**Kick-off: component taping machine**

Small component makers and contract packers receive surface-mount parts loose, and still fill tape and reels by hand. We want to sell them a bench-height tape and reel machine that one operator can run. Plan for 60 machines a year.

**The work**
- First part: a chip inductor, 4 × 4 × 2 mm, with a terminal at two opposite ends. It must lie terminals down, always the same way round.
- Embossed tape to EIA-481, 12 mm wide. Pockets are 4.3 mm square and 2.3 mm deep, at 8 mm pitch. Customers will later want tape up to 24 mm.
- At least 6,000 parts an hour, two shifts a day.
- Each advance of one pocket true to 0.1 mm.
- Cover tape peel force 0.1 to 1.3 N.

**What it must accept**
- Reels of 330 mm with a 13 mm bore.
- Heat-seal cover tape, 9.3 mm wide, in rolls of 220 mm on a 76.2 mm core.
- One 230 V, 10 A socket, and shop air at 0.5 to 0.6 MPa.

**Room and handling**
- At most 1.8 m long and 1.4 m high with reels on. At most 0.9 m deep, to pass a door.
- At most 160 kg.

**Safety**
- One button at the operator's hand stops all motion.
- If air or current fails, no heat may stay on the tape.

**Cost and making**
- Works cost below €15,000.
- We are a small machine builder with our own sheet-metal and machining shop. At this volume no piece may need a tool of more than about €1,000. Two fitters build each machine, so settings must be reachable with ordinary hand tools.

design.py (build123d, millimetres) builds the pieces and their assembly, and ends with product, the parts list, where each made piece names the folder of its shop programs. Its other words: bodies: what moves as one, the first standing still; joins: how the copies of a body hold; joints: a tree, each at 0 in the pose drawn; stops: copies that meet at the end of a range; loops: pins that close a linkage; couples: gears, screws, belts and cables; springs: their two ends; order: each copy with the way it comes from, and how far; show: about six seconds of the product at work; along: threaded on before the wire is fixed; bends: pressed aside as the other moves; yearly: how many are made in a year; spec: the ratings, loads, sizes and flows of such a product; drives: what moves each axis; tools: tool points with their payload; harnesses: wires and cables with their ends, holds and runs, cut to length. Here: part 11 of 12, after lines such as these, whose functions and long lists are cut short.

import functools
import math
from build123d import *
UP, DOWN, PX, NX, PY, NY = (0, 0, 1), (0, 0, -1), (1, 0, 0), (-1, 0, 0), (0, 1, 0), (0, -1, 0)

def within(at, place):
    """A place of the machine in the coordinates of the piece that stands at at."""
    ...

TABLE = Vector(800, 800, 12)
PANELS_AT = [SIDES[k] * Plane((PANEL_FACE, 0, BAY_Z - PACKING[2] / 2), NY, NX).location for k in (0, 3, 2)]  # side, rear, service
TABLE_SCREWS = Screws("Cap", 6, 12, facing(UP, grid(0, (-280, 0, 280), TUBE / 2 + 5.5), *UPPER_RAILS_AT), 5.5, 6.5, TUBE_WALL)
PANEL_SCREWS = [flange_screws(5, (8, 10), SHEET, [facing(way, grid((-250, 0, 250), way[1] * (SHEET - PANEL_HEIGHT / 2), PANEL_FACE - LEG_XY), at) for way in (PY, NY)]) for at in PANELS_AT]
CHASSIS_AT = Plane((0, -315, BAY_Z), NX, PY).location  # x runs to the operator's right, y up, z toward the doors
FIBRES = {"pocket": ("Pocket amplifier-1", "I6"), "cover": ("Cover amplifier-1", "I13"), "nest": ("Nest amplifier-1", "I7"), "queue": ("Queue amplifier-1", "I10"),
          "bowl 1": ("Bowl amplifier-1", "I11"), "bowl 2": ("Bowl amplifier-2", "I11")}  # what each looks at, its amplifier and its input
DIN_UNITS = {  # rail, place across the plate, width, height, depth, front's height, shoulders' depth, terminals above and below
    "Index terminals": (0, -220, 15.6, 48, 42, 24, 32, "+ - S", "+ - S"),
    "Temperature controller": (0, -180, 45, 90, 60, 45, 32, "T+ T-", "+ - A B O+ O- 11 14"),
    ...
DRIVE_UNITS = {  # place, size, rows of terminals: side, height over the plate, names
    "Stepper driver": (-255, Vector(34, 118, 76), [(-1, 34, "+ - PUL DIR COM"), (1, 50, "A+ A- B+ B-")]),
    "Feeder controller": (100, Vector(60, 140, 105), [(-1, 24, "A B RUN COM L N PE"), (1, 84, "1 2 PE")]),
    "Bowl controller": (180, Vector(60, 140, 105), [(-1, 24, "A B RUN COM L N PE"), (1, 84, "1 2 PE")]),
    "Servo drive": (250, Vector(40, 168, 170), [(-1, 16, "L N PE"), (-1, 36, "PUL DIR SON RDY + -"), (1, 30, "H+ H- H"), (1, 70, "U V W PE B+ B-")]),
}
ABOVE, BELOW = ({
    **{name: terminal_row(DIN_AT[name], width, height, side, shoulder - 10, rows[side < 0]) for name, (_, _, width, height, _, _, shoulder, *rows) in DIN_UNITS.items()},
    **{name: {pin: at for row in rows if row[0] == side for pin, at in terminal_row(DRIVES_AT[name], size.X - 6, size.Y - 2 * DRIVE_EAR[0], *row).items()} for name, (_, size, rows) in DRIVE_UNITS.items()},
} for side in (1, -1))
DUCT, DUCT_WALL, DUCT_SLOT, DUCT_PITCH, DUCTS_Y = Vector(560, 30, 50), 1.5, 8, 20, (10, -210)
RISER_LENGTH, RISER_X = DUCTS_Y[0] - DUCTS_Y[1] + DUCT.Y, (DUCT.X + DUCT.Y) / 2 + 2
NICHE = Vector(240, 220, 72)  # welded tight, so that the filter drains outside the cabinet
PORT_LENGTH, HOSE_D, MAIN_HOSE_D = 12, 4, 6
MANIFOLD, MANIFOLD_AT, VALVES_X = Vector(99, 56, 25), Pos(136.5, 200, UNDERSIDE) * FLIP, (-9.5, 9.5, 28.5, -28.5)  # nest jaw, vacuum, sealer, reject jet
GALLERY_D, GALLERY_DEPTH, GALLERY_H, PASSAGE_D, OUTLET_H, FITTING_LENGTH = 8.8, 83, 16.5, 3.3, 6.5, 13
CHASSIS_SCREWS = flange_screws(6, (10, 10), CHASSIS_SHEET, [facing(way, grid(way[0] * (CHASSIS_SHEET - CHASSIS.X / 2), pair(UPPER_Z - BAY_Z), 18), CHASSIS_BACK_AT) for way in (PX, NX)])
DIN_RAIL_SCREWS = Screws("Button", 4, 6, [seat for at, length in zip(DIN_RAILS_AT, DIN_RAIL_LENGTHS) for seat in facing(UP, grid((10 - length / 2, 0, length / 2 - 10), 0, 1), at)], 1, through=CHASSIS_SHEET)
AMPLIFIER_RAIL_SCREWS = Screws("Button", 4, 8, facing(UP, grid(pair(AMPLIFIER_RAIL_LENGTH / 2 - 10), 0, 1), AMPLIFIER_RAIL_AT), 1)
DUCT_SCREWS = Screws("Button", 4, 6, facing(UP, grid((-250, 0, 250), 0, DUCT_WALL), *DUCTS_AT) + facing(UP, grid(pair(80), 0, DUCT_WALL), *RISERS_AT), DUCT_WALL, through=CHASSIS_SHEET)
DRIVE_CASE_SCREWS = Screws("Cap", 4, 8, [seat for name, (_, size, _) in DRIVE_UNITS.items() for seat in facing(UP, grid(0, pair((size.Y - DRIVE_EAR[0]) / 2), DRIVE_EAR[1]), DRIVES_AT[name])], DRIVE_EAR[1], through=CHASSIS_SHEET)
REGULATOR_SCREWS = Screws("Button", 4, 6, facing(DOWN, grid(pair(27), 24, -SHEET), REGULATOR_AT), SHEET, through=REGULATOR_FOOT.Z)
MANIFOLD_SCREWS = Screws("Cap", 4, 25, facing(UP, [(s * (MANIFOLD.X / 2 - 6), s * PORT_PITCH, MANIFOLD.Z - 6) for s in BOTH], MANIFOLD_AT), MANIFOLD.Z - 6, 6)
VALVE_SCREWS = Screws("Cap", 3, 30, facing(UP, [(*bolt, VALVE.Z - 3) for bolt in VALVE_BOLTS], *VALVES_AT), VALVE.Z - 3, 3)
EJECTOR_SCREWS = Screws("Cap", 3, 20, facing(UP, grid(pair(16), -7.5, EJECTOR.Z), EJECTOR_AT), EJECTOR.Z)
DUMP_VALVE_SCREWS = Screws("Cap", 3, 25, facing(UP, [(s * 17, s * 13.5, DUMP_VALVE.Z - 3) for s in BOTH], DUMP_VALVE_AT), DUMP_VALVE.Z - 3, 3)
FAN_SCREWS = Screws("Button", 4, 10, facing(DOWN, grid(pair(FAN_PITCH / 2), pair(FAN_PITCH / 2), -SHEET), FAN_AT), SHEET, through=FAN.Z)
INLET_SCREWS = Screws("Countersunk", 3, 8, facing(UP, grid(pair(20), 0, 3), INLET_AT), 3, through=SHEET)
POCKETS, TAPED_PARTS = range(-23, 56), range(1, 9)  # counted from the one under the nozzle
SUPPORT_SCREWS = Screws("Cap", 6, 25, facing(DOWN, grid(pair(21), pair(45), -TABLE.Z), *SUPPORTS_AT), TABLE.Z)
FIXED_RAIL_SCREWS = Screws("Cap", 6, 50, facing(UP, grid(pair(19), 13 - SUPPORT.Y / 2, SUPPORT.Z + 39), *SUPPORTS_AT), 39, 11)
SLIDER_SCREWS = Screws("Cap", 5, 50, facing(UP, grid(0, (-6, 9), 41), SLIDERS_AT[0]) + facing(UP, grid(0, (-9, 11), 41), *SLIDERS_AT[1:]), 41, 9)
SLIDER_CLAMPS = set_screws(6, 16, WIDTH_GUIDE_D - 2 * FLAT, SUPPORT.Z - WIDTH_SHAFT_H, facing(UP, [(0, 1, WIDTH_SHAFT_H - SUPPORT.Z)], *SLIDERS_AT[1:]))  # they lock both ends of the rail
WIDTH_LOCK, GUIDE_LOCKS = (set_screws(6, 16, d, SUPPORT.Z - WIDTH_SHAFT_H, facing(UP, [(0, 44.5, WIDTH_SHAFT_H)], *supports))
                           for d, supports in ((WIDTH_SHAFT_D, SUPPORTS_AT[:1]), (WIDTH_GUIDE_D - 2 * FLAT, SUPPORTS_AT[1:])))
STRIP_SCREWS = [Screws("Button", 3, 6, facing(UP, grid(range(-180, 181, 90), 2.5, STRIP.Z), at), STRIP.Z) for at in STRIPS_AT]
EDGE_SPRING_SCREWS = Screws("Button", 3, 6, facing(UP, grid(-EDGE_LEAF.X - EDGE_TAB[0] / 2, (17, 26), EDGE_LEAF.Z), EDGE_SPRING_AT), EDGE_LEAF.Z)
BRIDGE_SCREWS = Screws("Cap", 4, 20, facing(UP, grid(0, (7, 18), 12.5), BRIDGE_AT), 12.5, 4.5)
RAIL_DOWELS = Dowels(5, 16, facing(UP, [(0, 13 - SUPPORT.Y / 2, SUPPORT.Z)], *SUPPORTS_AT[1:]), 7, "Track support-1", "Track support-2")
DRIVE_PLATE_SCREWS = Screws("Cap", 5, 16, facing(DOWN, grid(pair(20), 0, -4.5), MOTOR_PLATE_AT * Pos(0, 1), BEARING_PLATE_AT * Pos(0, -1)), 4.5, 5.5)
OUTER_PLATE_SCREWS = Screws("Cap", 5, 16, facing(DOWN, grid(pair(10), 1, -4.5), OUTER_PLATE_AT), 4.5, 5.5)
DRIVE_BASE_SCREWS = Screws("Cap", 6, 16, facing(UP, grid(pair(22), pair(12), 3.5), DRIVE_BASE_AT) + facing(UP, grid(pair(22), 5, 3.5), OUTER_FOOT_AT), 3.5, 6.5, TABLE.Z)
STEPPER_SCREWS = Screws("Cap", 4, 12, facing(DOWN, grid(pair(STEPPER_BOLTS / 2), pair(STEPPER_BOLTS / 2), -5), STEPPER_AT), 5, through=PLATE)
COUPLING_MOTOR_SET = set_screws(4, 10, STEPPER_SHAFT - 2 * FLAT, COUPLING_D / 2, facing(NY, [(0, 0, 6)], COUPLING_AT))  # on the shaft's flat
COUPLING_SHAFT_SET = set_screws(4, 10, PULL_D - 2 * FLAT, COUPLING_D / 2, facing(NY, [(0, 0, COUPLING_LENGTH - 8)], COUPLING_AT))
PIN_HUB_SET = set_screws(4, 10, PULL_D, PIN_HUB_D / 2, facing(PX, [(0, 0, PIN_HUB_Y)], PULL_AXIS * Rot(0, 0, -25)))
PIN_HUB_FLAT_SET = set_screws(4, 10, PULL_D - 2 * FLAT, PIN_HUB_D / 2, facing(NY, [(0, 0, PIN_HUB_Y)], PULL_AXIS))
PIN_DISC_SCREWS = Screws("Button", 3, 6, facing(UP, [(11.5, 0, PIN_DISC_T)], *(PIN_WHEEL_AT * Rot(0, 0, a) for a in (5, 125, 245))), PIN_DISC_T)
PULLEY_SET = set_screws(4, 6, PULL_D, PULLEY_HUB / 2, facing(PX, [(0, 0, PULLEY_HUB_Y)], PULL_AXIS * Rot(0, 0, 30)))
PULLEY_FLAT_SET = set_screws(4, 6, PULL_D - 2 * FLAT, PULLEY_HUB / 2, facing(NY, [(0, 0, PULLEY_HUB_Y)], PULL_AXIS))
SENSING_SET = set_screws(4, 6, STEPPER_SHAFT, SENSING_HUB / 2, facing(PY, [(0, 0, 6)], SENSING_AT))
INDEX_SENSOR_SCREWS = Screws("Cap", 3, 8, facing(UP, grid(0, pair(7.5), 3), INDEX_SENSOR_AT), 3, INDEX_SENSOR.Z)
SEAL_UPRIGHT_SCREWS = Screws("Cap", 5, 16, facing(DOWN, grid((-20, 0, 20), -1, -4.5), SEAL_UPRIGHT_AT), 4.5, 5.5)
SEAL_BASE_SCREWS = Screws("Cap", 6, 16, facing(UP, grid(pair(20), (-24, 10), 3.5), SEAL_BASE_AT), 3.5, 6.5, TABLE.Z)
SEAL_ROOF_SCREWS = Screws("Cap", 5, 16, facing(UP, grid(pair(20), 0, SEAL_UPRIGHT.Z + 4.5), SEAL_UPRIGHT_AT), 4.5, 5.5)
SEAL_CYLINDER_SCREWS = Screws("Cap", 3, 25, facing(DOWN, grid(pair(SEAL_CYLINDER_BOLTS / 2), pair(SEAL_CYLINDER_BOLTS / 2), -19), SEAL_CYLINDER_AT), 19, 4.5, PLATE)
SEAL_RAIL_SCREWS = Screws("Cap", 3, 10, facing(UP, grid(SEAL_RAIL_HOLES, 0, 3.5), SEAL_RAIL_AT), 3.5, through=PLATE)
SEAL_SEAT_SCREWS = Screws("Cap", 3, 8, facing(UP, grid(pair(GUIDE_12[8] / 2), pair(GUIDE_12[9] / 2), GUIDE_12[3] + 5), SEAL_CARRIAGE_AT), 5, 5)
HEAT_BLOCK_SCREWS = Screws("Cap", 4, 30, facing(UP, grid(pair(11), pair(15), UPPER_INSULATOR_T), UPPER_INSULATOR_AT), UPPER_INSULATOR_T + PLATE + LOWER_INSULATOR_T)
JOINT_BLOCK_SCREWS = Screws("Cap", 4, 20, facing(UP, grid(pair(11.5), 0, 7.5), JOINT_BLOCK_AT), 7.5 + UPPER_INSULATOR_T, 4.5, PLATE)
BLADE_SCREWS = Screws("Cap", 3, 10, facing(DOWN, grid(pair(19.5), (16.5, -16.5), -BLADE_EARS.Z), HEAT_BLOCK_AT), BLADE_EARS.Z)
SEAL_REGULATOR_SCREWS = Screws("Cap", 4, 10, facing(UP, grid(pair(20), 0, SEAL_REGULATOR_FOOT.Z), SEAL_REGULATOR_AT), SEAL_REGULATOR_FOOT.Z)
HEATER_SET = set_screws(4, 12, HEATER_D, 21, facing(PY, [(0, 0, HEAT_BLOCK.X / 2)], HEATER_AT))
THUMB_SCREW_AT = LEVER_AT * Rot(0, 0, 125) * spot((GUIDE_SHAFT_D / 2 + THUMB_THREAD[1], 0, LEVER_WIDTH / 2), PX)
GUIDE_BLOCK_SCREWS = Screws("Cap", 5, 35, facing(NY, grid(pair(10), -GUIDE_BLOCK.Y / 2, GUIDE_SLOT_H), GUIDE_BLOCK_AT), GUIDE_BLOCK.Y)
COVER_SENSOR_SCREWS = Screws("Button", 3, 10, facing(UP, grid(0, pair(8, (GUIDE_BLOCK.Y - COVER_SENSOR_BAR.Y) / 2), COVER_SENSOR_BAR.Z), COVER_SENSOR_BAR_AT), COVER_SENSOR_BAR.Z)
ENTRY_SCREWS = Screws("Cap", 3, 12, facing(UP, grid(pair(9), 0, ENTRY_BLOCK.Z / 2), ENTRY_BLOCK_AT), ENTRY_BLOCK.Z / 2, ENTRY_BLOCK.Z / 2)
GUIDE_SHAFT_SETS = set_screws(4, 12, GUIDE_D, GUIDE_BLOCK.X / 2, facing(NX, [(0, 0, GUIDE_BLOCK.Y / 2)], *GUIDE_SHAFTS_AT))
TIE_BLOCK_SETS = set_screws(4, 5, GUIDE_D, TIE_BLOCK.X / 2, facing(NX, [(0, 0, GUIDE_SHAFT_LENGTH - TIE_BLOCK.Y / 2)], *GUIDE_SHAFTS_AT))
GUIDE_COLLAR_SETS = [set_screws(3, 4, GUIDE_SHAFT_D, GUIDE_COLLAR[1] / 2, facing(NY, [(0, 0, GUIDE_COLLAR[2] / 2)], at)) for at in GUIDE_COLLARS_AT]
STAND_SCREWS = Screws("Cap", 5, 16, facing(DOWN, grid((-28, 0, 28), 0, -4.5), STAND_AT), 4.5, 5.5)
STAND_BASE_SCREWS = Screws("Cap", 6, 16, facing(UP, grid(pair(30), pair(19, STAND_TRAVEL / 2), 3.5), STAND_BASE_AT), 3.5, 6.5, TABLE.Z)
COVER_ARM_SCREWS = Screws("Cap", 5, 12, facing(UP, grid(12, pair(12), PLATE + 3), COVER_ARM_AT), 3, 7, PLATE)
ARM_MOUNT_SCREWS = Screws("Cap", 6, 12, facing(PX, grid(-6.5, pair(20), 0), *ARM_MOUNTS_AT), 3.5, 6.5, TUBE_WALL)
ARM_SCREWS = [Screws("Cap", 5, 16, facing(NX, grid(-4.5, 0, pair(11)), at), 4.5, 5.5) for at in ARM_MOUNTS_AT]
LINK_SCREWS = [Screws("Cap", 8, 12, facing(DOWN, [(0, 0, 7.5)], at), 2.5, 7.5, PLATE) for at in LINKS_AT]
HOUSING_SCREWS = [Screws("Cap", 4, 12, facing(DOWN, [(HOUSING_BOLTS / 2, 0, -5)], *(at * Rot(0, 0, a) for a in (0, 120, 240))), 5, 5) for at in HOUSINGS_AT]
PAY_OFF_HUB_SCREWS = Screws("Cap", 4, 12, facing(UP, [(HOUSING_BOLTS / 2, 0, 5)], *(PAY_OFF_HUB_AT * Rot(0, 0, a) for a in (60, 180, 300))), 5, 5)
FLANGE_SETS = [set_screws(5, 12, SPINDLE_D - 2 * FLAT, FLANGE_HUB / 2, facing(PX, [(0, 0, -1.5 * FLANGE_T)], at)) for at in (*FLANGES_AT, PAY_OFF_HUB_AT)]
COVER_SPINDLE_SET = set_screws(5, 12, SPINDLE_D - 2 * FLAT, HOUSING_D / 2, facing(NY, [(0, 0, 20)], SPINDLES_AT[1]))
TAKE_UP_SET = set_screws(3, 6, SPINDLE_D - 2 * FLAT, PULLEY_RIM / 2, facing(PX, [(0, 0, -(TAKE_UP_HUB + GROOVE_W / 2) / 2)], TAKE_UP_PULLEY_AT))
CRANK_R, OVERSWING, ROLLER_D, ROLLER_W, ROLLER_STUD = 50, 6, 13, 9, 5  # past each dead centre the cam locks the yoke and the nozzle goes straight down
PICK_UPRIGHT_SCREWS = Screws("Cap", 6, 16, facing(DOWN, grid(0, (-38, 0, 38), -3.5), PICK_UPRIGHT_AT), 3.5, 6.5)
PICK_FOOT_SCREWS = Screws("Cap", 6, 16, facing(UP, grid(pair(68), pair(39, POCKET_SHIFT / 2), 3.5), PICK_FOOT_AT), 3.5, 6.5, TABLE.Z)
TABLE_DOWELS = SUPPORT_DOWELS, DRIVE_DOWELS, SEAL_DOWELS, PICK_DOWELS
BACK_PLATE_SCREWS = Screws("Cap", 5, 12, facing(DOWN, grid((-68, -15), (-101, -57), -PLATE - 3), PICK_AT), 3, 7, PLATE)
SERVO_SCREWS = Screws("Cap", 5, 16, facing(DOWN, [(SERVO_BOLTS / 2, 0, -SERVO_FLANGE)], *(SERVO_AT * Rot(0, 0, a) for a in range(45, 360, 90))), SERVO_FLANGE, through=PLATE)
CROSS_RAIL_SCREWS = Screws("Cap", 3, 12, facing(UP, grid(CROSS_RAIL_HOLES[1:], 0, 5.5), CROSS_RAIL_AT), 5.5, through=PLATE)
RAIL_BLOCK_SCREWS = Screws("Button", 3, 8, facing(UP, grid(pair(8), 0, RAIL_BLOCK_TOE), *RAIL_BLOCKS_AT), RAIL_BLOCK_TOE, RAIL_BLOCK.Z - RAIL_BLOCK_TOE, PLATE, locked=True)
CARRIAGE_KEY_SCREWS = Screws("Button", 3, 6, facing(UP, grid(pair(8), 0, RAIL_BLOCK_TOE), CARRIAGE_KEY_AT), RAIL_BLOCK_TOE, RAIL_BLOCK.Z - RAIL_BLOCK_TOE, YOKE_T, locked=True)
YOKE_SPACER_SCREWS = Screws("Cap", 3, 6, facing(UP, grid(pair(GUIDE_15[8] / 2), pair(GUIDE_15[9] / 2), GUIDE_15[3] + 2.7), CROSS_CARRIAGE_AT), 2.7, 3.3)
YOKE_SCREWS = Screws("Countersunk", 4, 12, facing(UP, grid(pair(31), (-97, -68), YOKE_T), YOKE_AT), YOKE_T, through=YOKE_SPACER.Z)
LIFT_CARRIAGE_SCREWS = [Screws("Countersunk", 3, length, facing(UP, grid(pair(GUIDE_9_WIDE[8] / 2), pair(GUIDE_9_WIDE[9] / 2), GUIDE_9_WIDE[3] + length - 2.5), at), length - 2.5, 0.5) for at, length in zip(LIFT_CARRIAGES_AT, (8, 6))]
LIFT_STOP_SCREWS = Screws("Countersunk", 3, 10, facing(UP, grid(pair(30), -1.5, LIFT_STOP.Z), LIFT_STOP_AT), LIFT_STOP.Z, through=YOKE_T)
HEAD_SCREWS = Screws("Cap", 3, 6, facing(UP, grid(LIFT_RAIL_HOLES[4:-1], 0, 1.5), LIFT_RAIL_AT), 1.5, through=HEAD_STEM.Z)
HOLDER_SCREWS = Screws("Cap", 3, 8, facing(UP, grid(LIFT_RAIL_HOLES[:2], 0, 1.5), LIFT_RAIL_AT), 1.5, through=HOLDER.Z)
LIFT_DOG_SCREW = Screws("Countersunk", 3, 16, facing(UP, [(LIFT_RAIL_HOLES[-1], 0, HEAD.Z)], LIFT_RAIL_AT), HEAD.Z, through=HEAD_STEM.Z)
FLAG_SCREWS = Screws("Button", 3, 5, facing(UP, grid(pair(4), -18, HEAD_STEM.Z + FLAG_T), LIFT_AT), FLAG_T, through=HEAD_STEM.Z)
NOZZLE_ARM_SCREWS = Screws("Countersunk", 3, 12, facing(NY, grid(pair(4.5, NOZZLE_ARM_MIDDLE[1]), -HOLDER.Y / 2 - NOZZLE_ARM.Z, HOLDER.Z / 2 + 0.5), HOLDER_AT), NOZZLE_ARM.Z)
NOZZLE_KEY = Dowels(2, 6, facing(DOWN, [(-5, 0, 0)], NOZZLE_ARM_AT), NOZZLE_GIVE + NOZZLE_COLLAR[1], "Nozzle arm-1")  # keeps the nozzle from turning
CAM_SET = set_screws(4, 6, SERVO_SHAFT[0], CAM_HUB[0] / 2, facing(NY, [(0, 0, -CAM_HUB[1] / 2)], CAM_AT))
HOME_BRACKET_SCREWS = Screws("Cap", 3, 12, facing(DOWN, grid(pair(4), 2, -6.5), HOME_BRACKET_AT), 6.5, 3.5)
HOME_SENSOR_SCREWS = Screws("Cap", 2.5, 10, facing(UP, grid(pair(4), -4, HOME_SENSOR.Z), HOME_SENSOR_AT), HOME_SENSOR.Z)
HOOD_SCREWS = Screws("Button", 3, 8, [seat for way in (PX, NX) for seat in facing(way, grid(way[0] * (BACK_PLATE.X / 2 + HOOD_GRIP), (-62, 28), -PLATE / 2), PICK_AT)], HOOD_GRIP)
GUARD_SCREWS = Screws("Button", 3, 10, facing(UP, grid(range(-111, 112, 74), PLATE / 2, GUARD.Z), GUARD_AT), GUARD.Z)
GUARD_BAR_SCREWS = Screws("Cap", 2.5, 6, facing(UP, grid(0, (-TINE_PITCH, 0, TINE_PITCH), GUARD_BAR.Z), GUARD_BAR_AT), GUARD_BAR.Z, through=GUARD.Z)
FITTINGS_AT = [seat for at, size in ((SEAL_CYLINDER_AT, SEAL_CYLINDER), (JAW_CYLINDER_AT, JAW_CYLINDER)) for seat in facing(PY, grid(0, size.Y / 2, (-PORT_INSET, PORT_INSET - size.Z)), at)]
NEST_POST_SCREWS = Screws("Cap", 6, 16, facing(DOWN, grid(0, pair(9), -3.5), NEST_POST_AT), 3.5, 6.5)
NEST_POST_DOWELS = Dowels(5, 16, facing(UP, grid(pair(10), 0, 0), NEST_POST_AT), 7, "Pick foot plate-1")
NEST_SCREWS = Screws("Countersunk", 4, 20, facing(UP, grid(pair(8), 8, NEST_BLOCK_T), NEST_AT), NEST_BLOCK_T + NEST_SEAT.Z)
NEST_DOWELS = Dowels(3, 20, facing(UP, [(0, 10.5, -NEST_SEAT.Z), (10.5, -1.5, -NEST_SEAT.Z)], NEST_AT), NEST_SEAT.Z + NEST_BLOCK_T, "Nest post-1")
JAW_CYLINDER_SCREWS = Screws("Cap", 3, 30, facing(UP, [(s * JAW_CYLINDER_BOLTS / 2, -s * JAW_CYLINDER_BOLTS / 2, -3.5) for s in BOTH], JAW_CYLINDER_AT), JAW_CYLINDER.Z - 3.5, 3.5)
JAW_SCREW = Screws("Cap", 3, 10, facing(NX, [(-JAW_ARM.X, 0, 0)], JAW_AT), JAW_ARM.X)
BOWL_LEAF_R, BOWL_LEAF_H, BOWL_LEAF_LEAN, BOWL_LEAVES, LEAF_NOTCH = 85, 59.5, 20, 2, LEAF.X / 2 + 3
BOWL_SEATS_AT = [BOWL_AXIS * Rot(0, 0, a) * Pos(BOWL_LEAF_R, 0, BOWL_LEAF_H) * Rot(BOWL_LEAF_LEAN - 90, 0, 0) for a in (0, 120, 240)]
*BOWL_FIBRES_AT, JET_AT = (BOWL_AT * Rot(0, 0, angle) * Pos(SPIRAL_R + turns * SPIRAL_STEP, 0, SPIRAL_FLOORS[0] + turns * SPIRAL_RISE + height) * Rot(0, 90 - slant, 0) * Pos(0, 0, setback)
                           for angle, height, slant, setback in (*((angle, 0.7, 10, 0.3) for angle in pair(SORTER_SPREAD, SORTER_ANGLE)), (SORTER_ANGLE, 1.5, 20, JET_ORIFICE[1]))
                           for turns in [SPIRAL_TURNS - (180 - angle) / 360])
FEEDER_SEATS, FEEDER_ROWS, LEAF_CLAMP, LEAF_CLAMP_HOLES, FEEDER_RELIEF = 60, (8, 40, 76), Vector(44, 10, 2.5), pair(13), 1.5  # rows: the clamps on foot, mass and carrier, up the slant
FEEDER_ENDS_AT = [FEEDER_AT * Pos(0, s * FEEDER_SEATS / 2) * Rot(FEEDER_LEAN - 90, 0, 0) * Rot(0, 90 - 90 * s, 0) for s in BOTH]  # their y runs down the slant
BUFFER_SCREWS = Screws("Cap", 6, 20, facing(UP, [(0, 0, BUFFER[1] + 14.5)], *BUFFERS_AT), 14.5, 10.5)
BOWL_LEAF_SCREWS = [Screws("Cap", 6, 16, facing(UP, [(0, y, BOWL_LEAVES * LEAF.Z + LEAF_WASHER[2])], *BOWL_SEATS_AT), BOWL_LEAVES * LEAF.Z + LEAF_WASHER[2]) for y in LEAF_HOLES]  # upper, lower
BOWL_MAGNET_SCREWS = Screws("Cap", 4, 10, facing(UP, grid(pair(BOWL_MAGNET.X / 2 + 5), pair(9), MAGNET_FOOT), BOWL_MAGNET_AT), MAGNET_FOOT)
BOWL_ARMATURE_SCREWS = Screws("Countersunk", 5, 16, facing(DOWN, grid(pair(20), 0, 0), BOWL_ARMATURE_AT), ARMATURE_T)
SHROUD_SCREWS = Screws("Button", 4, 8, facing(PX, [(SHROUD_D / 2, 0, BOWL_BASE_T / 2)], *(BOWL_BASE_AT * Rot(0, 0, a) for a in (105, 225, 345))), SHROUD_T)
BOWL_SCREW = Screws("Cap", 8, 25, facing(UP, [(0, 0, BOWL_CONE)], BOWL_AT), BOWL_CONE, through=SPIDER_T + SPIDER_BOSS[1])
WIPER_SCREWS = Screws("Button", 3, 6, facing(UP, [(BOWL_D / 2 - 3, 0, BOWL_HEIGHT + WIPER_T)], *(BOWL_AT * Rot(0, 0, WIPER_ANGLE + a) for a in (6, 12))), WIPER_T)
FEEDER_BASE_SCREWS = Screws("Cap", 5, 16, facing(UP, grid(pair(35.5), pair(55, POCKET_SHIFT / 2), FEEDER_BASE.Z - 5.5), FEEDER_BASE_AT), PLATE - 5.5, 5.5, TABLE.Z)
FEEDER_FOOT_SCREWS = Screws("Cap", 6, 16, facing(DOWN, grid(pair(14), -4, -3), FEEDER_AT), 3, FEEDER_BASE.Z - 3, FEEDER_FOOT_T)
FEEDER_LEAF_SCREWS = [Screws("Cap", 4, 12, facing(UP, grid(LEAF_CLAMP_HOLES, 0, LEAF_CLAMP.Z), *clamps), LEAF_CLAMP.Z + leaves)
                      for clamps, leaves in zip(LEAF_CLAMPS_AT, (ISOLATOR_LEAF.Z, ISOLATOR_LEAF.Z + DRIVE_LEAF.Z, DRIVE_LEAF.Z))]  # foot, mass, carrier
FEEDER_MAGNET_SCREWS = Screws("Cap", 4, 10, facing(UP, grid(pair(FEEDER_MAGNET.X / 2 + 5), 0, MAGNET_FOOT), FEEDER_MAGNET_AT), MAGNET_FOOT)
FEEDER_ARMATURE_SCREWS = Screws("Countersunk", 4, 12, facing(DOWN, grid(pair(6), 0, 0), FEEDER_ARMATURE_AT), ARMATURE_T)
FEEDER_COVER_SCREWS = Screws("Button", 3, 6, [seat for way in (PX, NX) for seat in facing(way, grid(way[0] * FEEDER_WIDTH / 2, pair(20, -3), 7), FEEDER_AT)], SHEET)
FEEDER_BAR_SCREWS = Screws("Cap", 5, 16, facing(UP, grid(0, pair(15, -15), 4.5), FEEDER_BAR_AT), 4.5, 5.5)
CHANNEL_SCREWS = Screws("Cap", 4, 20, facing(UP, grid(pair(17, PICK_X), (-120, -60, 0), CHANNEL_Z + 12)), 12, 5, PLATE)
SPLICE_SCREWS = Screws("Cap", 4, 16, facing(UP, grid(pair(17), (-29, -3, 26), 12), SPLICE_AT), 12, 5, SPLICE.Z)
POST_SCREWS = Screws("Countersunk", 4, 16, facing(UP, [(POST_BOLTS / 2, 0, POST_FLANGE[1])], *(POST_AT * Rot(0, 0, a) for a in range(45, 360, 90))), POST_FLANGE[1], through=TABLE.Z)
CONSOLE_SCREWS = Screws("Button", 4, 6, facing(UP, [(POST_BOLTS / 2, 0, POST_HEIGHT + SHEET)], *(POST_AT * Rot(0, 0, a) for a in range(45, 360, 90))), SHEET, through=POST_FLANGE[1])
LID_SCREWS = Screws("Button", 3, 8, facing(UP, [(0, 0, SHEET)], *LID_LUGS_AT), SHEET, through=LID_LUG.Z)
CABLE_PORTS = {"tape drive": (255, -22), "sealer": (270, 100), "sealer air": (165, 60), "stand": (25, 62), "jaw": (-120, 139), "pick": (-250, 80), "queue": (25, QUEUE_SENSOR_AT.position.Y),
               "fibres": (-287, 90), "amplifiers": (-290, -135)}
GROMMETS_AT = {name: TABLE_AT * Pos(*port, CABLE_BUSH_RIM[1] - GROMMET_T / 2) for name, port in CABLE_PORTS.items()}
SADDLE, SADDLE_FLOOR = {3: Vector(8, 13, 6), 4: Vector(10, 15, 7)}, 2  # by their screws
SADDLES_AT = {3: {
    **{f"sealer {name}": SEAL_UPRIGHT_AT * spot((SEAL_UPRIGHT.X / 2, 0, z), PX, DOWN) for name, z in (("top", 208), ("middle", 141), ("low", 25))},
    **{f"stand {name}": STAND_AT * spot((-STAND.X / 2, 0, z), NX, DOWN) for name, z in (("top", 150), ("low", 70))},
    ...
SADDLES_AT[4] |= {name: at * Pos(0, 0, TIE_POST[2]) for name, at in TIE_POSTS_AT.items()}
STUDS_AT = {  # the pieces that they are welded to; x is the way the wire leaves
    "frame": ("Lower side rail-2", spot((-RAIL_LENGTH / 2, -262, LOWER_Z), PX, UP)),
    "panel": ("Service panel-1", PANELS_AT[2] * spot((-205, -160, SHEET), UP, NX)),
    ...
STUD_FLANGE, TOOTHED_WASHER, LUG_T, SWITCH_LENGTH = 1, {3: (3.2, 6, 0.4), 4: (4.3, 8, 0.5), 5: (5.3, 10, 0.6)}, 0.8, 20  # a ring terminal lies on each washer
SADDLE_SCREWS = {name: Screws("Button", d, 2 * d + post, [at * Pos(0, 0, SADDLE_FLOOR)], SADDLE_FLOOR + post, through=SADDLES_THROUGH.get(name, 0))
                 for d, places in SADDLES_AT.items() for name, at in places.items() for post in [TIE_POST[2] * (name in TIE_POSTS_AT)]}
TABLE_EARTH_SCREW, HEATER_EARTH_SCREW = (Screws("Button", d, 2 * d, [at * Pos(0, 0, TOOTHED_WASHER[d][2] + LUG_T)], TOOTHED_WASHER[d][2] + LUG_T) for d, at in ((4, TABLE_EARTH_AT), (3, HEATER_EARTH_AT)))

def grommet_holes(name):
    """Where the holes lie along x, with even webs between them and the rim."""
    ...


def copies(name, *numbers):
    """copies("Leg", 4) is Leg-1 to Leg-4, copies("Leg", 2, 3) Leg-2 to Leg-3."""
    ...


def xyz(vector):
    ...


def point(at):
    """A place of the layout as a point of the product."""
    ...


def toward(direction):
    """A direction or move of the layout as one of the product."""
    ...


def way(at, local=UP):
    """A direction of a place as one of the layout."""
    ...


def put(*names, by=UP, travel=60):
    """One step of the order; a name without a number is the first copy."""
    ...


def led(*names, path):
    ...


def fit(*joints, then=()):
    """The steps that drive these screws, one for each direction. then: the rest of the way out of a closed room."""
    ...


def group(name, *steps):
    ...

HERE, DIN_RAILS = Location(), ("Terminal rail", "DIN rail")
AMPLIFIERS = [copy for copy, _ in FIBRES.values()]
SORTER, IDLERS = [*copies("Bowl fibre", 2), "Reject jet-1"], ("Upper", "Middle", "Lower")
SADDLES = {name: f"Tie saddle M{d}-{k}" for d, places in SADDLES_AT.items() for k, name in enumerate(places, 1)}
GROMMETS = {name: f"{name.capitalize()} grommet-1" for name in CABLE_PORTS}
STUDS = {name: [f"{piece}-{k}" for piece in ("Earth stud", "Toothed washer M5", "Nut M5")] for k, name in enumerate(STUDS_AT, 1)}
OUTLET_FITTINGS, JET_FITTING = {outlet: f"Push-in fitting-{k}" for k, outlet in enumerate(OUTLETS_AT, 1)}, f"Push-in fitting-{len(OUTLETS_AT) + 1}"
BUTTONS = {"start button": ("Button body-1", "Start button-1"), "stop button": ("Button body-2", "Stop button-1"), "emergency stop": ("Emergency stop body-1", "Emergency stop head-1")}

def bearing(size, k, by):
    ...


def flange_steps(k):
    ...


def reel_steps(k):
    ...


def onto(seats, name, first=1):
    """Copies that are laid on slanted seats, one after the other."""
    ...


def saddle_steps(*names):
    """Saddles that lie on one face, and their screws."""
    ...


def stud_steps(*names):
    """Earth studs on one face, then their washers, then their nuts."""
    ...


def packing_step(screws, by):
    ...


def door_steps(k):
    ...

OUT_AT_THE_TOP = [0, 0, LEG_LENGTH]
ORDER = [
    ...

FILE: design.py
    group("control gear", put("Mounting plate"), put(*DIN_RAILS, by=PY), *fit(DIN_RAIL_SCREWS), put(*copies("Wiring duct", 2), *copies("Riser duct", 2), by=PY), *fit(DUCT_SCREWS),
          put(*DRIVE_UNITS, by=PY, travel=200), *fit(DRIVE_CASE_SCREWS), put(*DIN_UNITS, by=PY), *saddle_steps(*(name for name in SADDLES if name.endswith("drop")))),
    group("service panel", put("Service panel"), put("Air niche", by=PX), *stud_steps("panel"), put("Cabinet fan", by=PX), put("Mains inlet", by=NX), put("Hose grommet", travel=20),
          group("air supply", put("Filter regulator"), put("Shut-off valve", by=NY)), put("@air supply", by=NX, travel=100), *fit(FAN_SCREWS, REGULATOR_SCREWS, INLET_SCREWS)),
    put("@service panel", by=NX, travel=100), put("Side panel", by=PX), put("Rear panel", by=NY), *(packing_step(screws, way(at, DOWN)) for screws, at in zip(PANEL_SCREWS, PANELS_AT)),
    *(step for screws, at, inward in zip(PANEL_SCREWS, PANELS_AT, (36, 36, NICHE.Z + 10)) for step in fit(*screws, then=[way(at, (0, 0, inward)), OUT_AT_THE_TOP])), *door_steps(0), *door_steps(1),
    put("@control gear", travel=650), packing_step(CHASSIS_SCREWS, UP), *fit(*CHASSIS_SCREWS),
    group("table", put("Table"), *(put(*dowels.copies) for dowels in TABLE_DOWELS), put("Screw support", *copies("Track support", 2)), *fit(SUPPORT_SCREWS), put(*RAIL_DOWELS.copies),
          group("valves", put("Valve manifold"), put(*OUTLET_FITTINGS.values(), by=NY), put("Supply fitting", by=NX), put(*copies("Silencer", 2), by=PX),
                put(*copies("Valve gasket", len(VALVES_X)), by=DOWN), put(*copies("Solenoid valve", len(VALVES_X)), by=DOWN), *fit(VALVE_SCREWS)), put("@valves", by=DOWN),
          put("Vacuum ejector", "Dump valve", JET_FITTING, *copies("Feeder gland", 2), "Post gland-1", "Toothed washer M4", by=DOWN), *fit(MANIFOLD_SCREWS, EJECTOR_SCREWS, DUMP_VALVE_SCREWS, TABLE_EARTH_SCREW),
          *saddle_steps(*(name for name, at in SADDLES_AT[4].items() if way(at)[2] == -1))),
    put("@table"), *fit(TABLE_SCREWS), put(*copies("Cable bush", len(CABLE_PORTS))), *saddle_steps("seal regulator"),
    put("Throttle fitting-1", "Amplifier rail"), *fit(AMPLIFIER_RAIL_SCREWS), put(*AMPLIFIERS),
    # Track: its fixed rail is the datum of the stations
    put("Width bush", by=NY), put("Width nut", *copies("Rail slider", 2)), put("Width screw", *copies("Width guide", 2), by=PY, travel=130),
    put("Circlip 8-1", by=NY), *fit(WIDTH_LOCK, GUIDE_LOCKS), put("Fixed rail", "Adjustable rail"), *fit(FIXED_RAIL_SCREWS, SLIDER_SCREWS, SLIDER_CLAMPS),
    put("Carrier tape"), put(*copies("Component", len(TAPED_PARTS))), put("Edge spring"), put("Pocket cover", "Hold-down strip"), *fit(EDGE_SPRING_SCREWS, *STRIP_SCREWS),
    put("Sensor bridge"), *fit(BRIDGE_SCREWS), put("Fibre head"), put("Thin nut M4"),
    group("entry ring", put("Entry block"), put("Press pin-2", by=PY), put("Press ring-2", by=PY), put("E-clip 3.2-2", by=NX)), put("@entry ring"), *fit(ENTRY_SCREWS),
    # Cover tape guide
    group("press lever", put("Press lever"), put("Press pin", by=NY), put("Press ring", by=NY), put("E-clip 3.2-1", by=NX), put("Thumb screw", by=way(THUMB_SCREW_AT))),
    group("tape guide", put("Guide block"), put("Lever shaft", "Tape guide shaft", by=PY), *fit(GUIDE_SHAFT_SETS), *(put(collar, by=PY, travel=150) for collar in copies("Guide collar", 2)), *fit(*GUIDE_COLLAR_SETS),
          put("Circlip 10-2", by=PY, travel=130), put("@press lever", by=PY, travel=150), put("Circlip 10-1", by=PY, travel=130), put("Lever spring", by=PY, travel=130), put("Tie block", by=PY), *fit(TIE_BLOCK_SETS)),
    put("@tape guide"), *fit(GUIDE_BLOCK_SCREWS), put("Cover sensor bar"), *fit(COVER_SENSOR_SCREWS), put("Fibre head-2"), put("Thin nut M4-2"),
    # Tape drive
    group("pin wheel", put("Pin wheel hub"), put("Pin wheel", by=PY), *fit(PIN_DISC_SCREWS)),
    group("outer support", put("Outer bearing plate"), put("Outer foot", by=DOWN), *fit(OUTER_PLATE_SCREWS), bearing(6901, 2, NY)),
    group("tape drive", put("Drive base"), put("Motor plate", "Bearing plate"), *fit(DRIVE_PLATE_SCREWS), bearing(6901, 1, PY), put("Pull shaft", by=PY), put("Circlip 12-1", by=PY, travel=160),
          put("Coupling", by=NY), put("Stepper motor", "Stepper shaft", by=NY), *fit(STEPPER_SCREWS, COUPLING_MOTOR_SET, COUPLING_SHAFT_SET),
          put("Index sensor", by=NY), *fit(INDEX_SENSOR_SCREWS), put("Sensing wheel", by=NY), put("Belt pulley", by=PY, travel=160), put("@pin wheel", by=PY, travel=120),
          *fit(SENSING_SET, PULLEY_FLAT_SET, PULLEY_SET, PIN_HUB_FLAT_SET, PIN_HUB_SET), put("Circlip 12-2", by=PY), put("@outer support", by=PY)),

    put("@tape drive", travel=200), *fit(DRIVE_BASE_SCREWS),
    # Sealer
    group("sealing head", put("Heating block"), put("Cartridge heater", by=PX), put("Thermocouple", "Thermal fuse", "Toothed washer M3", by=PX), put(*copies("Sealing blade", 2), by=DOWN), *fit(HEATER_SET, HEATER_EARTH_SCREW, BLADE_SCREWS), put("Lower insulator")),
    group("seal cylinder", put("Seal cylinder", "Seal cylinder rod"), put("Thin nut M3", by=DOWN), put("Joint stud", by=DOWN), put("Cylinder plate", by=DOWN), *fit(SEAL_CYLINDER_SCREWS),
          put(*copies("Throttle fitting", 2, 3), by=NY), put("Cylinder switch-1")),
    group("sealer", put("Sealer upright"), put("Sealer base", by=DOWN), *fit(SEAL_UPRIGHT_SCREWS), put("Sealer rail", by=PY), *fit(SEAL_RAIL_SCREWS), put("Sealer carriage"),
          put("Carriage seat", by=PY), *fit(SEAL_SEAT_SCREWS), put("Upper insulator"), put("@sealing head", by=PY), *fit(HEAT_BLOCK_SCREWS), put("Joint block"), *fit(JOINT_BLOCK_SCREWS),
          *saddle_steps("head", "sealer top", "sealer middle", "sealer low"), *saddle_steps("sealer air", "sealer air low"),
          put("@seal cylinder", by=PY, travel=100), *fit(SEAL_ROOF_SCREWS), put(*copies("Return spring", 2), by=DOWN), put(*copies("Return rod", 2), by=DOWN)),
    put("Seal regulator", by=PY), *fit(SEAL_REGULATOR_SCREWS), put("@sealer", travel=200), *fit(SEAL_BASE_SCREWS),
    # Cover tape stand
    group("cover tape stand", put("Cover tape housing"), put("Cover tape spindle", by=PY), *fit(COVER_SPINDLE_SET), put("Cover tape arm", by=NY), *fit(HOUSING_SCREWS[1]), put("Stand upright", by=PY), *fit(COVER_ARM_SCREWS),
          put("Stand base", by=DOWN), *fit(STAND_SCREWS), *(put(*(f"{name} idler {part}" for name in IDLERS), by=PY) for part in ("rod", "roller")), put(*copies("Idler axle", 3), by=PY),
          *flange_steps(2), *saddle_steps("stand top", "stand low")),
    put("@cover tape stand", by=NY, travel=250), *fit(STAND_BASE_SCREWS),
    # Pick-and-place unit and nest
    group("nest jaw", put("Jaw finger"), put("Jaw spring", by=NX), put("Nest jaw", by=NX), put("E-clip 2.3-2", by=NY, travel=8)),
    group("pick base", put("Pick foot plate"), put(*NEST_POST_DOWELS.copies), put("Nest post"), *fit(NEST_POST_SCREWS), put("Jaw cylinder", "Jaw cylinder rod", by=NX), *fit(JAW_CYLINDER_SCREWS), put(*copies("Throttle fitting", 4, 5), by=PY), put("Cylinder switch-2", by=NX),
          put(*NEST_DOWELS.copies), put("Nest seat"), put("Nest block"), *fit(NEST_SCREWS), put("Nest fibre", by=PX), put("@nest jaw", by=NX), *fit(JAW_SCREW), put("Pick upright"), *fit(PICK_UPRIGHT_SCREWS),
          *saddle_steps("pick top", "pick low", "home"), *saddle_steps("jaw foot")),
    put("@pick base", travel=200), *fit(PICK_FOOT_SCREWS), put("Component-9"),
    group("linear feeder", put("Feeder mass"), put("Feeder magnet"), *fit(FEEDER_MAGNET_SCREWS), *onto(FEEDER_ENDS_AT, "Drive leaf"), *onto(FEEDER_ENDS_AT, "Isolator leaf"), put("Feeder foot", by=PX),
          group("feeder carrier", put("Feeder carrier"), put("Feeder armature", by=DOWN), *fit(FEEDER_ARMATURE_SCREWS)), put("@feeder carrier", by=PX),
          *onto(FEEDER_ENDS_AT * len(FEEDER_ROWS), "Leaf clamp"), *fit(*FEEDER_LEAF_SCREWS), put("Feeder base", by=DOWN), *fit(FEEDER_FOOT_SCREWS),
          put("Right feeder cover", by=NX), put("Left feeder cover", by=PX), *fit(FEEDER_COVER_SCREWS), put("Feeder bar"), *fit(FEEDER_BAR_SCREWS),
          put("Feed channel"), put("Splice plate", by=DOWN, travel=20), put("Inlet channel"), put("Queue fibre"), put("Channel cover"), put("Inlet cover"), *fit(CHANNEL_SCREWS, SPLICE_SCREWS)),
    # Feeders
    put(*copies("Bowl shim", 3), *copies("Feeder shim", 4)), put(*copies("Rubber mount", 3)), put("Bowl base"), *fit(BUFFER_SCREWS), put("Bowl magnet"), *fit(BOWL_MAGNET_SCREWS),
    group("bowl spider", put("Bowl spider"), put("Bowl armature", by=DOWN), *fit(BOWL_ARMATURE_SCREWS)), put("@bowl spider"),
    *onto(BOWL_SEATS_AT * BOWL_LEAVES, "Leaf spring"), *onto(BOWL_SEATS_AT * 2, "Leaf washer"), *fit(*BOWL_LEAF_SCREWS), put("Bowl shroud", travel=120), *fit(SHROUD_SCREWS),
    put("@linear feeder", travel=200), *fit(FEEDER_BASE_SCREWS), put("Bowl"), put("Bowl wiper"), *fit(BOWL_SCREW, WIPER_SCREWS),
    *(led(name, path=[way(at, (0, 0, 12)), OUT_AT_THE_TOP]) for name, at in zip(SORTER, (*BOWL_FIBRES_AT, JET_AT))),
    group("lift slide", put("Lift rail"), put("Lift head", "Nozzle holder", by=PX), put("Lift dog", by=NX), *fit(HEAD_SCREWS, LIFT_DOG_SCREW, HOLDER_SCREWS), put("Lift carriage-1", by=DOWN, travel=200), put("Lift carriage-2", by=DOWN, travel=200),
          group("nozzle arm", put("Nozzle arm"), put(*NOZZLE_KEY.copies, by=DOWN), put("Barbed elbow", by=PX)), put("@nozzle arm", by=DOWN), *fit(NOZZLE_ARM_SCREWS), put("Nozzle spring", by=DOWN), put("Nozzle", by=DOWN), put("E-clip 2.3-1", by=NX, travel=8)),
    group("yoke", put("Yoke"), put(*copies("Eccentric follower", 4), by=NX), put(*copies("Thin nut M5", 2, 5), by=PX), put("Lift stop", "Rail block-5", by=PX), *fit(LIFT_STOP_SCREWS, CARRIAGE_KEY_SCREWS),
          put("@lift slide", by=PX), *fit(*LIFT_CARRIAGE_SCREWS)),
    group("crank", put("Crank pin"), *(put(f"{name}-{k}", by=NX) for k in (2, 1) for name in ("Cam follower", "Crank spacer")), put("Crank cam", by=NX), put("Thin nut M5-1", by=NX)),
    group("pick unit", put("Back plate"), put("Cross rail", by=PX), *fit(CROSS_RAIL_SCREWS), put("Cross carriage", by=NY, travel=140),
          *(step | {"aside": {"Cross carriage-1": toward((0, CRANK_R, 0))}} for step in (put(*copies("Rail block", 4), by=PX), *fit(RAIL_BLOCK_SCREWS), put(*copies("Stop pad", 4), by=PX))),  # with the carriage slid to mid travel
          put("Yoke spacer", by=PX), *fit(YOKE_SPACER_SCREWS), put("Servo motor", "Servo shaft", by=NX), *fit(SERVO_SCREWS), put("@crank", by=PX), *fit(CAM_SET),
          put("Home bracket", by=PX), put("Home sensor", by=PX), *fit(HOME_BRACKET_SCREWS, HOME_SENSOR_SCREWS), put("@yoke", by=PX), *fit(YOKE_SCREWS), put("Home flag", by=PX), *fit(FLAG_SCREWS),
          put("Finger guard", by=PY, travel=260), *fit(GUARD_SCREWS), put("Guard bar", by=PX), *fit(GUARD_BAR_SCREWS)),
    put("@pick unit", travel=200), *fit(BACK_PLATE_SCREWS), put("Clear cover", by=PX, travel=80), *fit(HOOD_SCREWS),
    # Reel arms
    group("take-up arm", put("Take-up arm"), put("Arm mount-1", by=NX), *fit(ARM_SCREWS[0])), put("@take-up arm", by=PX),
    group("pay-off arm", put("Pay-off arm"), put("Arm mount-2", by=PX), *fit(ARM_SCREWS[1])), put("@pay-off arm", by=NX), *fit(ARM_MOUNT_SCREWS),
    group("take-up spindle", put("Reel spindle"), bearing(6801, 1, NY), put("Bearing spacer", by=NY), bearing(6801, 2, NY), put("Circlip 12-3", by=NY),  # pressed on the bare spindle, by their inner rings
          put("Take-up housing", by=PY, travel=260),
          put("Take-up link", by=NY), *fit(HOUSING_SCREWS[0]), put("Take-up pulley", by=PY, travel=260), *fit(TAKE_UP_SET), *flange_steps(0)), put("@take-up spindle", by=NY, travel=240),
    group("pay-off spindle", put("Pay-off link"), put("Pay-off spindle", by=PY), put("Pay-off hub", by=NY), *fit(PAY_OFF_HUB_SCREWS, FLANGE_SETS[3]), *flange_steps(1)),
    put("@pay-off spindle", by=NY, travel=260), *fit(*LINK_SCREWS), {"put": ["Round belt-1"], "in_place": "threaded"},  # its ends are welded in place
    # Control post
    group("post", put("Post foot"), put("Post"), put("Post head"), put("Post bush", by=DOWN), put("Post gland-2")), put("@post"),
    *(led(screw, path=[[0, 0, 24], way(seat, (20, 0, 0)), OUT_AT_THE_TOP]) for screw, seat in zip(POST_SCREWS.copies, POST_SCREWS.seats)),
    group("control box", put("Control box"), put(*copies("Lid lug", 4), by=NY), *stud_steps("box")), put("@control box"), *fit(CONSOLE_SCREWS),
    put("Touch screen", by=PY), put("Service socket", by=PX), *(put(*unit, by=PY) for unit in BUTTONS.values()), put(*copies("Button nut", 3), by=NY, travel=90), put("Box lid", by=NY), *fit(LID_SCREWS),
    # What closes over the cables, and the reels
    *(led(GROMMETS[name], path=[[0, 0, 20], xyz(Vector(out) * TABLE.X)]) for name, out in zip(GROMMETS, (NY, NY, NY, UP, PY, NX, UP, NX, NX))),
    put(*copies("Duct lid", 2), *copies("Riser lid", 2), by=PY), *reel_steps(0), *reel_steps(1),
    group("cover tape roll", put("Core hub"), put("O-ring-1", by=PY), put("Cover tape reel", by=PY)), *reel_steps(2),
]


# ---------------------------------------------------------------- Wires and hoses
def end(on, by, at, **more):
    """Where a cable ends: it leaves along z, and its pins lie along x."""
    return {"on": on, "by": by, "at": point(at), "out": toward(way(at)), "row": toward(way(at, PX)), **more}


def middle(places):
    places = list(places)
    return Location(sum((at.position for at in places), Vector()) / len(places), places[0].orientation)


def wire_ends(copy, entries):
    return end(copy, "ferrule", middle(entries.values()), pins={pin: point(at) for pin, at in entries.items()})


def ferrules(unit, pins=None, side=ABOVE):
    return wire_ends(f"{unit}-1", {pin: side[unit][pin] for pin in (pins.split() if pins else side[unit])})


def lug(on, d, at):
    """A ring terminal on the toothed washer at a place; its wire leaves along x."""
    return {"on": on, "by": f"ring M{d}", "at": point(at * Pos(0, 0, TOOTHED_WASHER[d][2])), "out": toward(way(at, PX)), "row": toward(way(at))}


def stud(name):
    return lug(STUDS[name][0], 5, STUDS_AT[name][1] * Pos(0, 0, STUD_FLANGE))


def hold(at, along=UP, **how):
    return {**how, "at": point(at), "along": toward(way(at, along))}


def ties(bundle_d, *names, aside=0):
    return {name: hold(at * Pos(0, aside, SADDLE[d].Z + bundle_d / 2), PX, tie=SADDLES[name]) for d, places in SADDLES_AT.items() for name, at in places.items() if name in names}


def fork(x, y, z, along):
    return hold(Pos(x, y, z), along)


def through_table(name, hole=0):
    return {"table": hold(GROMMETS_AT[name] * Pos(grommet_holes(name)[hole], 0), DOWN, by=GROMMETS[name], after=GROMMETS[name])}


def run(*via, **how):
    """Ends and holds by name, free lengths, and the points of the layout that the cable is led through."""
    return {"via": [toward(stop) if isinstance(stop, (tuple, Vector)) else stop for stop in via], **how}


def cable(kind, d, start, finish, amps, cores):
    """cores: net, pin, pin and colour of each."""
    return {"kind": kind, "d": d, "from": start, "to": finish, "cores": [[*core.split(), amps] for core in cores.split(", ")]}


def hose(start, finish, d=HOSE_D):
    return {"kind": {4: "PU hose 4x2.5", 6: "PU hose 6x4"}[d], "d": d, "from": start, "to": finish}


def fibre(start, finish):
    return {"kind": "plastic fibre", "d": FIBRE_D, "from": start, "to": finish}


def sensor_lead(start, finish, net, pins="+ - S"):
    plus, minus, signal = pins.split()
    return cable("3x0.14 cable", SENSOR_LEAD_D, start, finish, 0.03, f"24V 1 {plus} brown, 0V 2 {minus} blue, {net} 3 {signal} black")


def harness(name, after, ends, holds, runs, cables=(), wires=()):
    return {"name": name, "after": after, "ends": ends, "holds": holds, "runs": runs, "cables": list(cables), "wires": list(wires)}


def on_plate(x, y, z):
    return (CHASSIS_AT * Pos(x, y, z)).position


def dressed(stops, *via, **how):
    """A run that is bent by hand along its points, and cut to the length of that way."""
    route, last, length = [], None, 0
    for stop in run(*via)["via"][::-1]:
        place = stops[stop] if isinstance(stop, str) else {"at": stop}
        at = Vector(place["at"]) + Vector(place.get("out", UP)) * WIRE_ENDS.get(place.get("by", "").partition(" ")[0], 0)
        length += (at - last).length if route else 0
        if isinstance(stop, str) and route:
            route, length = [stop, math.ceil(round(length, 1)), *route], 0
        else:
            route = [stop, *route]
        last = at
    return {"via": route, "dressed": True, **how}


def slot_name(duct, x):
    return f"{'AB'[duct]}{round((x + DUCT.X / 2) / DUCT_PITCH)}"


def loom(name, side, lane, chains, spurs, holds):
    """Single wires that lie at the height lane in both ducts and in the riser on one side, and leave by the slot nearest their terminal.
    chains: net, wire, amps and the terminals that it links in turn, by twin ferrules. spurs: ends off the plate, their duct, and the way to its end."""
    ends, wires, groups, branches = {spur: {**outside, "after": TABLE_ON} for spur, (outside, *_) in spurs.items()}, [], {}, {}
    for net, wire, amps, terminals in chains:
        linked = []
        for unit, pin in (terminal.split(":") for terminal in terminals.split(", ")):
            key = unit
            if unit not in spurs:
                face = BELOW if pin in BELOW[unit] else ABOVE
                x, y, _ = within(CHASSIS_AT, face[unit][pin]).position
                slot = int(y < sum(DUCTS_Y) / 2), round(x / DUCT_PITCH) * DUCT_PITCH
                key = f"{unit} {slot_name(*slot)}"
                groups.setdefault(key, (unit, face, slot, []))[-1].append(pin)
            linked.append(f"{key}.{pin}")
        wires += [[net, start, finish, wire, amps] for start, finish in zip(linked, linked[1:])]
    for key, (unit, face, (duct, x), pins) in groups.items():
        ends[key], out = ferrules(unit, " ".join(pins), face), 1 if face is BELOW else -1
        branches.setdefault((duct, x), []).append([key, *(on_plate(x, DUCTS_Y[duct] + out * y, lane) for y in (DUCT.Y / 2 + 3, DUCT_BEND))])
    for spur, (_, duct, *via) in spurs.items():
        branches.setdefault((duct, DUCT.X / 2), []).append([spur, *via])

    slots = sorted(branches, key=lambda slot: (slot[0], slot[1] * side * (1 - 2 * slot[0])))  # along the upper duct to the riser, and back along the lower
    routes, trunk, inside = [], branches[slots[0]].pop(), {}
    for before, (duct, x) in zip(slots[:1] + slots, slots):
        ways, key = branches[duct, x], slot_name(duct, x)
        if before[0] != duct:
            trunk += [on_plate(side * u, DUCTS_Y[k] + v, lane) for k, u, v in ((0, DUCT.X / 2, 0), (0, RISER_X, -DUCT.Y / 2), (1, RISER_X, DUCT.Y / 2), (1, DUCT.X / 2, 0))]
            inside = {"in": f"Riser duct-{1 + (side > 0)}"}
        if (duct, x) == slots[-1] and len(ways) == 1:
            routes.append((trunk + ways[0][::-1], {}))
        elif ways:
            holds[key] = hold(CHASSIS_AT * Pos(x - math.copysign(DUCT_BEND, x), DUCTS_Y[duct], lane), PX)
            routes += [(trunk + [key], inside), *(([key, *via[::-1]], {}) for via in ways)]
            trunk, inside = [key], {"in": f"Wiring duct-{duct + 1}"}
    return harness(name, ON_THE_BENCH, ends, holds, [dressed(ends | holds, *via, **how) for via, how in routes], wires=wires)


SENSOR_LEAD_D, FIBRE_D, DUCT_BEND, WIRE_ENDS = 2.8, 2.2, 7, {"ferrule": 5, "ring": 11, "spade": 12}
TABLE_ON, ON_THE_BENCH = "Cable bush-1", SADDLE_SCREWS["earth drop"].copies[0]  # the mounting plate is wired before it goes into the cabinet
LIVE, NEUTRAL, EARTH, BOND = "1 mm2 brown", "1 mm2 blue", "1 mm2 green-yellow", "2.5 mm2 flex green-yellow"
PLUS, MINUS, SIGNAL, SAFETY = "0.5 mm2 red", "0.5 mm2 black", "0.25 mm2 white", "0.25 mm2 yellow"
MAINS_WIRES = [
    ("L", LIVE, 4.4, "inlet:1, Main breaker:1"),
    ("N", NEUTRAL, 4.4, "inlet:3, Main breaker:3"),
    ("L1", LIVE, 4.4, "Main breaker:2, Contactor:1, Power supply:L"),
    ("N1", NEUTRAL, 4.4, "Main breaker:4, Contactor:3, Power supply:N"),
    ("L2", LIVE, 3.8, "Contactor:2, Servo drive:L, Bowl controller:L, Feeder controller:L, Temperature controller:11"),
    ("N2", NEUTRAL, 3.8, "Contactor:4, Servo drive:N, Bowl controller:N, Feeder controller:N, Heater terminals:N"),
    ("L3", LIVE, 0.65, "Temperature controller:14, Solid state relay:1"),
    ("L4", LIVE, 0.65, "Solid state relay:2, Heater terminals:L"),
    *(("PE", EARTH, 0, f"Earth block:{k}, {terminal}") for k, terminal in (
        (1, "Console terminals:PE"), (2, "Heater terminals:PE"), (3, "Feeder controller:PE"), (4, "Bowl controller:PE"), (5, "Servo drive:PE"), (7, "Power supply:PE"), (10, "inlet:2"))),
    *(("PE", BOND, 0, f"Earth block:{k}, {spur}:1") for k, spur in ((6, "table"), (8, "frame"), (9, "panel"))),
    ("0V>PE", EARTH, 0, "Power supply:0V, Earth block:0"),
]
CONTROL_WIRES = [
    ("24V", "1 mm2 red", 4, "Power supply:+, Fuse module:+"),
    ("0V", "1 mm2 black", 4, "Power supply:-, Fuse module:-"),
    ("24V", PLUS, 0.1, "Fuse module:1+, Jaw terminals:+, Console terminals:C, Vacuum terminals:+, Sealer terminals:+, Index terminals:+"),
    ("0V", MINUS, 0.1, "Fuse module:1-, PLC:1M, Vacuum terminals:-, Index terminals:-"),
    ("24V", PLUS, 0.25, "Fuse module:2+, Fibre terminals:+"),
    ("0V", MINUS, 0.25, "Fuse module:2-, Fibre terminals:-"),
    ("24V", PLUS, 0.2, "Fuse module:3+, Console terminals:+"),
    ("0V", MINUS, 0.2, "Fuse module:3-, Console terminals:-"),
    ("24V", "0.25 mm2 red", 0.15, "Fuse module:4+, fan:1"),
    ("0V", "0.25 mm2 black", 0.15, "Fuse module:4-, fan:2"),
    ("24V", PLUS, 0.5, "Fuse module:6+, PLC:L"),
    ("0V", MINUS, 0.5, "Fuse module:6-, PLC:M"),
    ("24V", PLUS, 0.25, "Fuse module:5+, Safety relay:A1, Temperature controller:+"),
    ("0V", MINUS, 0.25, "Fuse module:5-, Safety relay:A2, Temperature controller:-"),
    ("24V", PLUS, 0.9, "Fuse module:7+, Safety relay:13"),
    ("SAFE24V", PLUS, 0.5, "PLC:3L, Safety relay:14, Contactor:A1, Servo drive:+, Air terminals:+"),
    ("0V", MINUS, 0.5, "Contactor:A2, Fuse module:7-, PLC:3M, Stepper driver:COM, Valve terminals:-, Feeder controller:COM, Bowl controller:COM, Servo drive:-, Air terminals:-"),
    ("24V", PLUS, 2, "Fuse module:8+, Safety relay:23"),
    ("STEP24V", PLUS, 2, "Safety relay:24, Stepper driver:+"),
    ("0V", MINUS, 2, "Fuse module:8-, Stepper driver:-"),
    *((f"S{channel}1", SAFETY, 0.05, f"Safety relay:S{channel}1, Console terminals:{channel}1") for channel in (1, 2)),
    *((f"STOP{channel}", SAFETY, 0.05, f"Console terminals:{channel}2, Door terminals:{channel}1") for channel in (1, 2)),
    *((f"S{channel}2", SAFETY, 0.05, f"Door terminals:{channel}2, Safety relay:S{channel}2") for channel in (1, 2)),
    ("I0", SAFETY, 0.05, "PLC:I0, Contactor:21"),
    ("S34", SAFETY, 0.05, "Safety relay:S34, Contactor:22"),
    *((f"I{k}", SIGNAL, 0.01, f"PLC:I{k}, {terminal}") for k, terminal in enumerate((
        "Console terminals:I0", "Console terminals:I1", "Safety relay:Y32", "Index terminals:S", "Sealer terminals:S",
        "Vacuum terminals:S", "Fibre terminals:I6", "Fibre terminals:I7", "Jaw terminals:S", "Servo drive:RDY", "Fibre terminals:I10", "Fibre terminals:I11", "Air terminals:S", "Fibre terminals:I13"))),
    *((f"Q{k}", SIGNAL, 0.1, f"PLC:Q{k}, {terminal}") for k, terminal in enumerate((
        "Stepper driver:PUL", "Stepper driver:DIR", "Servo drive:PUL", "Servo drive:DIR", "Servo drive:SON",
        "Valve terminals:1", "Valve terminals:2", "Valve terminals:3", "Feeder controller:RUN", "Bowl controller:RUN", "Valve terminals:4"))),
    ("HEAT+", SIGNAL, 0.02, "Temperature controller:O+, Solid state relay:A1"),
    ("HEAT-", SIGNAL, 0.02, "Temperature controller:O-, Solid state relay:A2"),
    *((f"RS485{pin}", f"0.25 mm2 {colour}", 0.01, f"Bowl controller:{pin}, Feeder controller:{pin}, Temperature controller:{pin}, PLC:{pin}, Console terminals:{pin}")
      for pin, colour in (("A", "violet"), ("B", "grey"))),  # twisted together
]
MAINS_LANE, CONTROL_LANE = 15, 36
SEALER_WAY = ("sealer middle", 116, "sealer low", 44, "table", 118, "sealer 1", 127, "sealer 2", 125, "sealer 3", 145, "sealer drop")
SEALER_TIES, HEATER_SLEEVE_D = SEALER_WAY[::2], 4.5  # the heater's mains wires have a sleeve and a grommet hole of their own
VALVE_CORES = list(enumerate((("Q5", "white"), ("Q6", "brown"), ("Q7", "green"), ("Q10", "grey")), 1))
AMPLIFIER_CABLE_D, AMPLIFIER_LEADS = 5.9, (62, 62, 62, 64, 68, 73)
AMPLIFIER_CORES = [("24V", "+", "pocket.+", "red"), ("0V", "-", "pocket.-", "black"),
                   *((net, net, f"{name}.S", colour) for (name, (_, net)), colour in zip(FIBRES.items(), ("white", "brown", "green", "yellow", "grey")))]
HOSE_ENDS = [end(f"Throttle fitting-{k}", "fitting", at * Pos(0, 0, FITTING_LENGTH)) for k, at in enumerate(FITTINGS_AT, 2)]
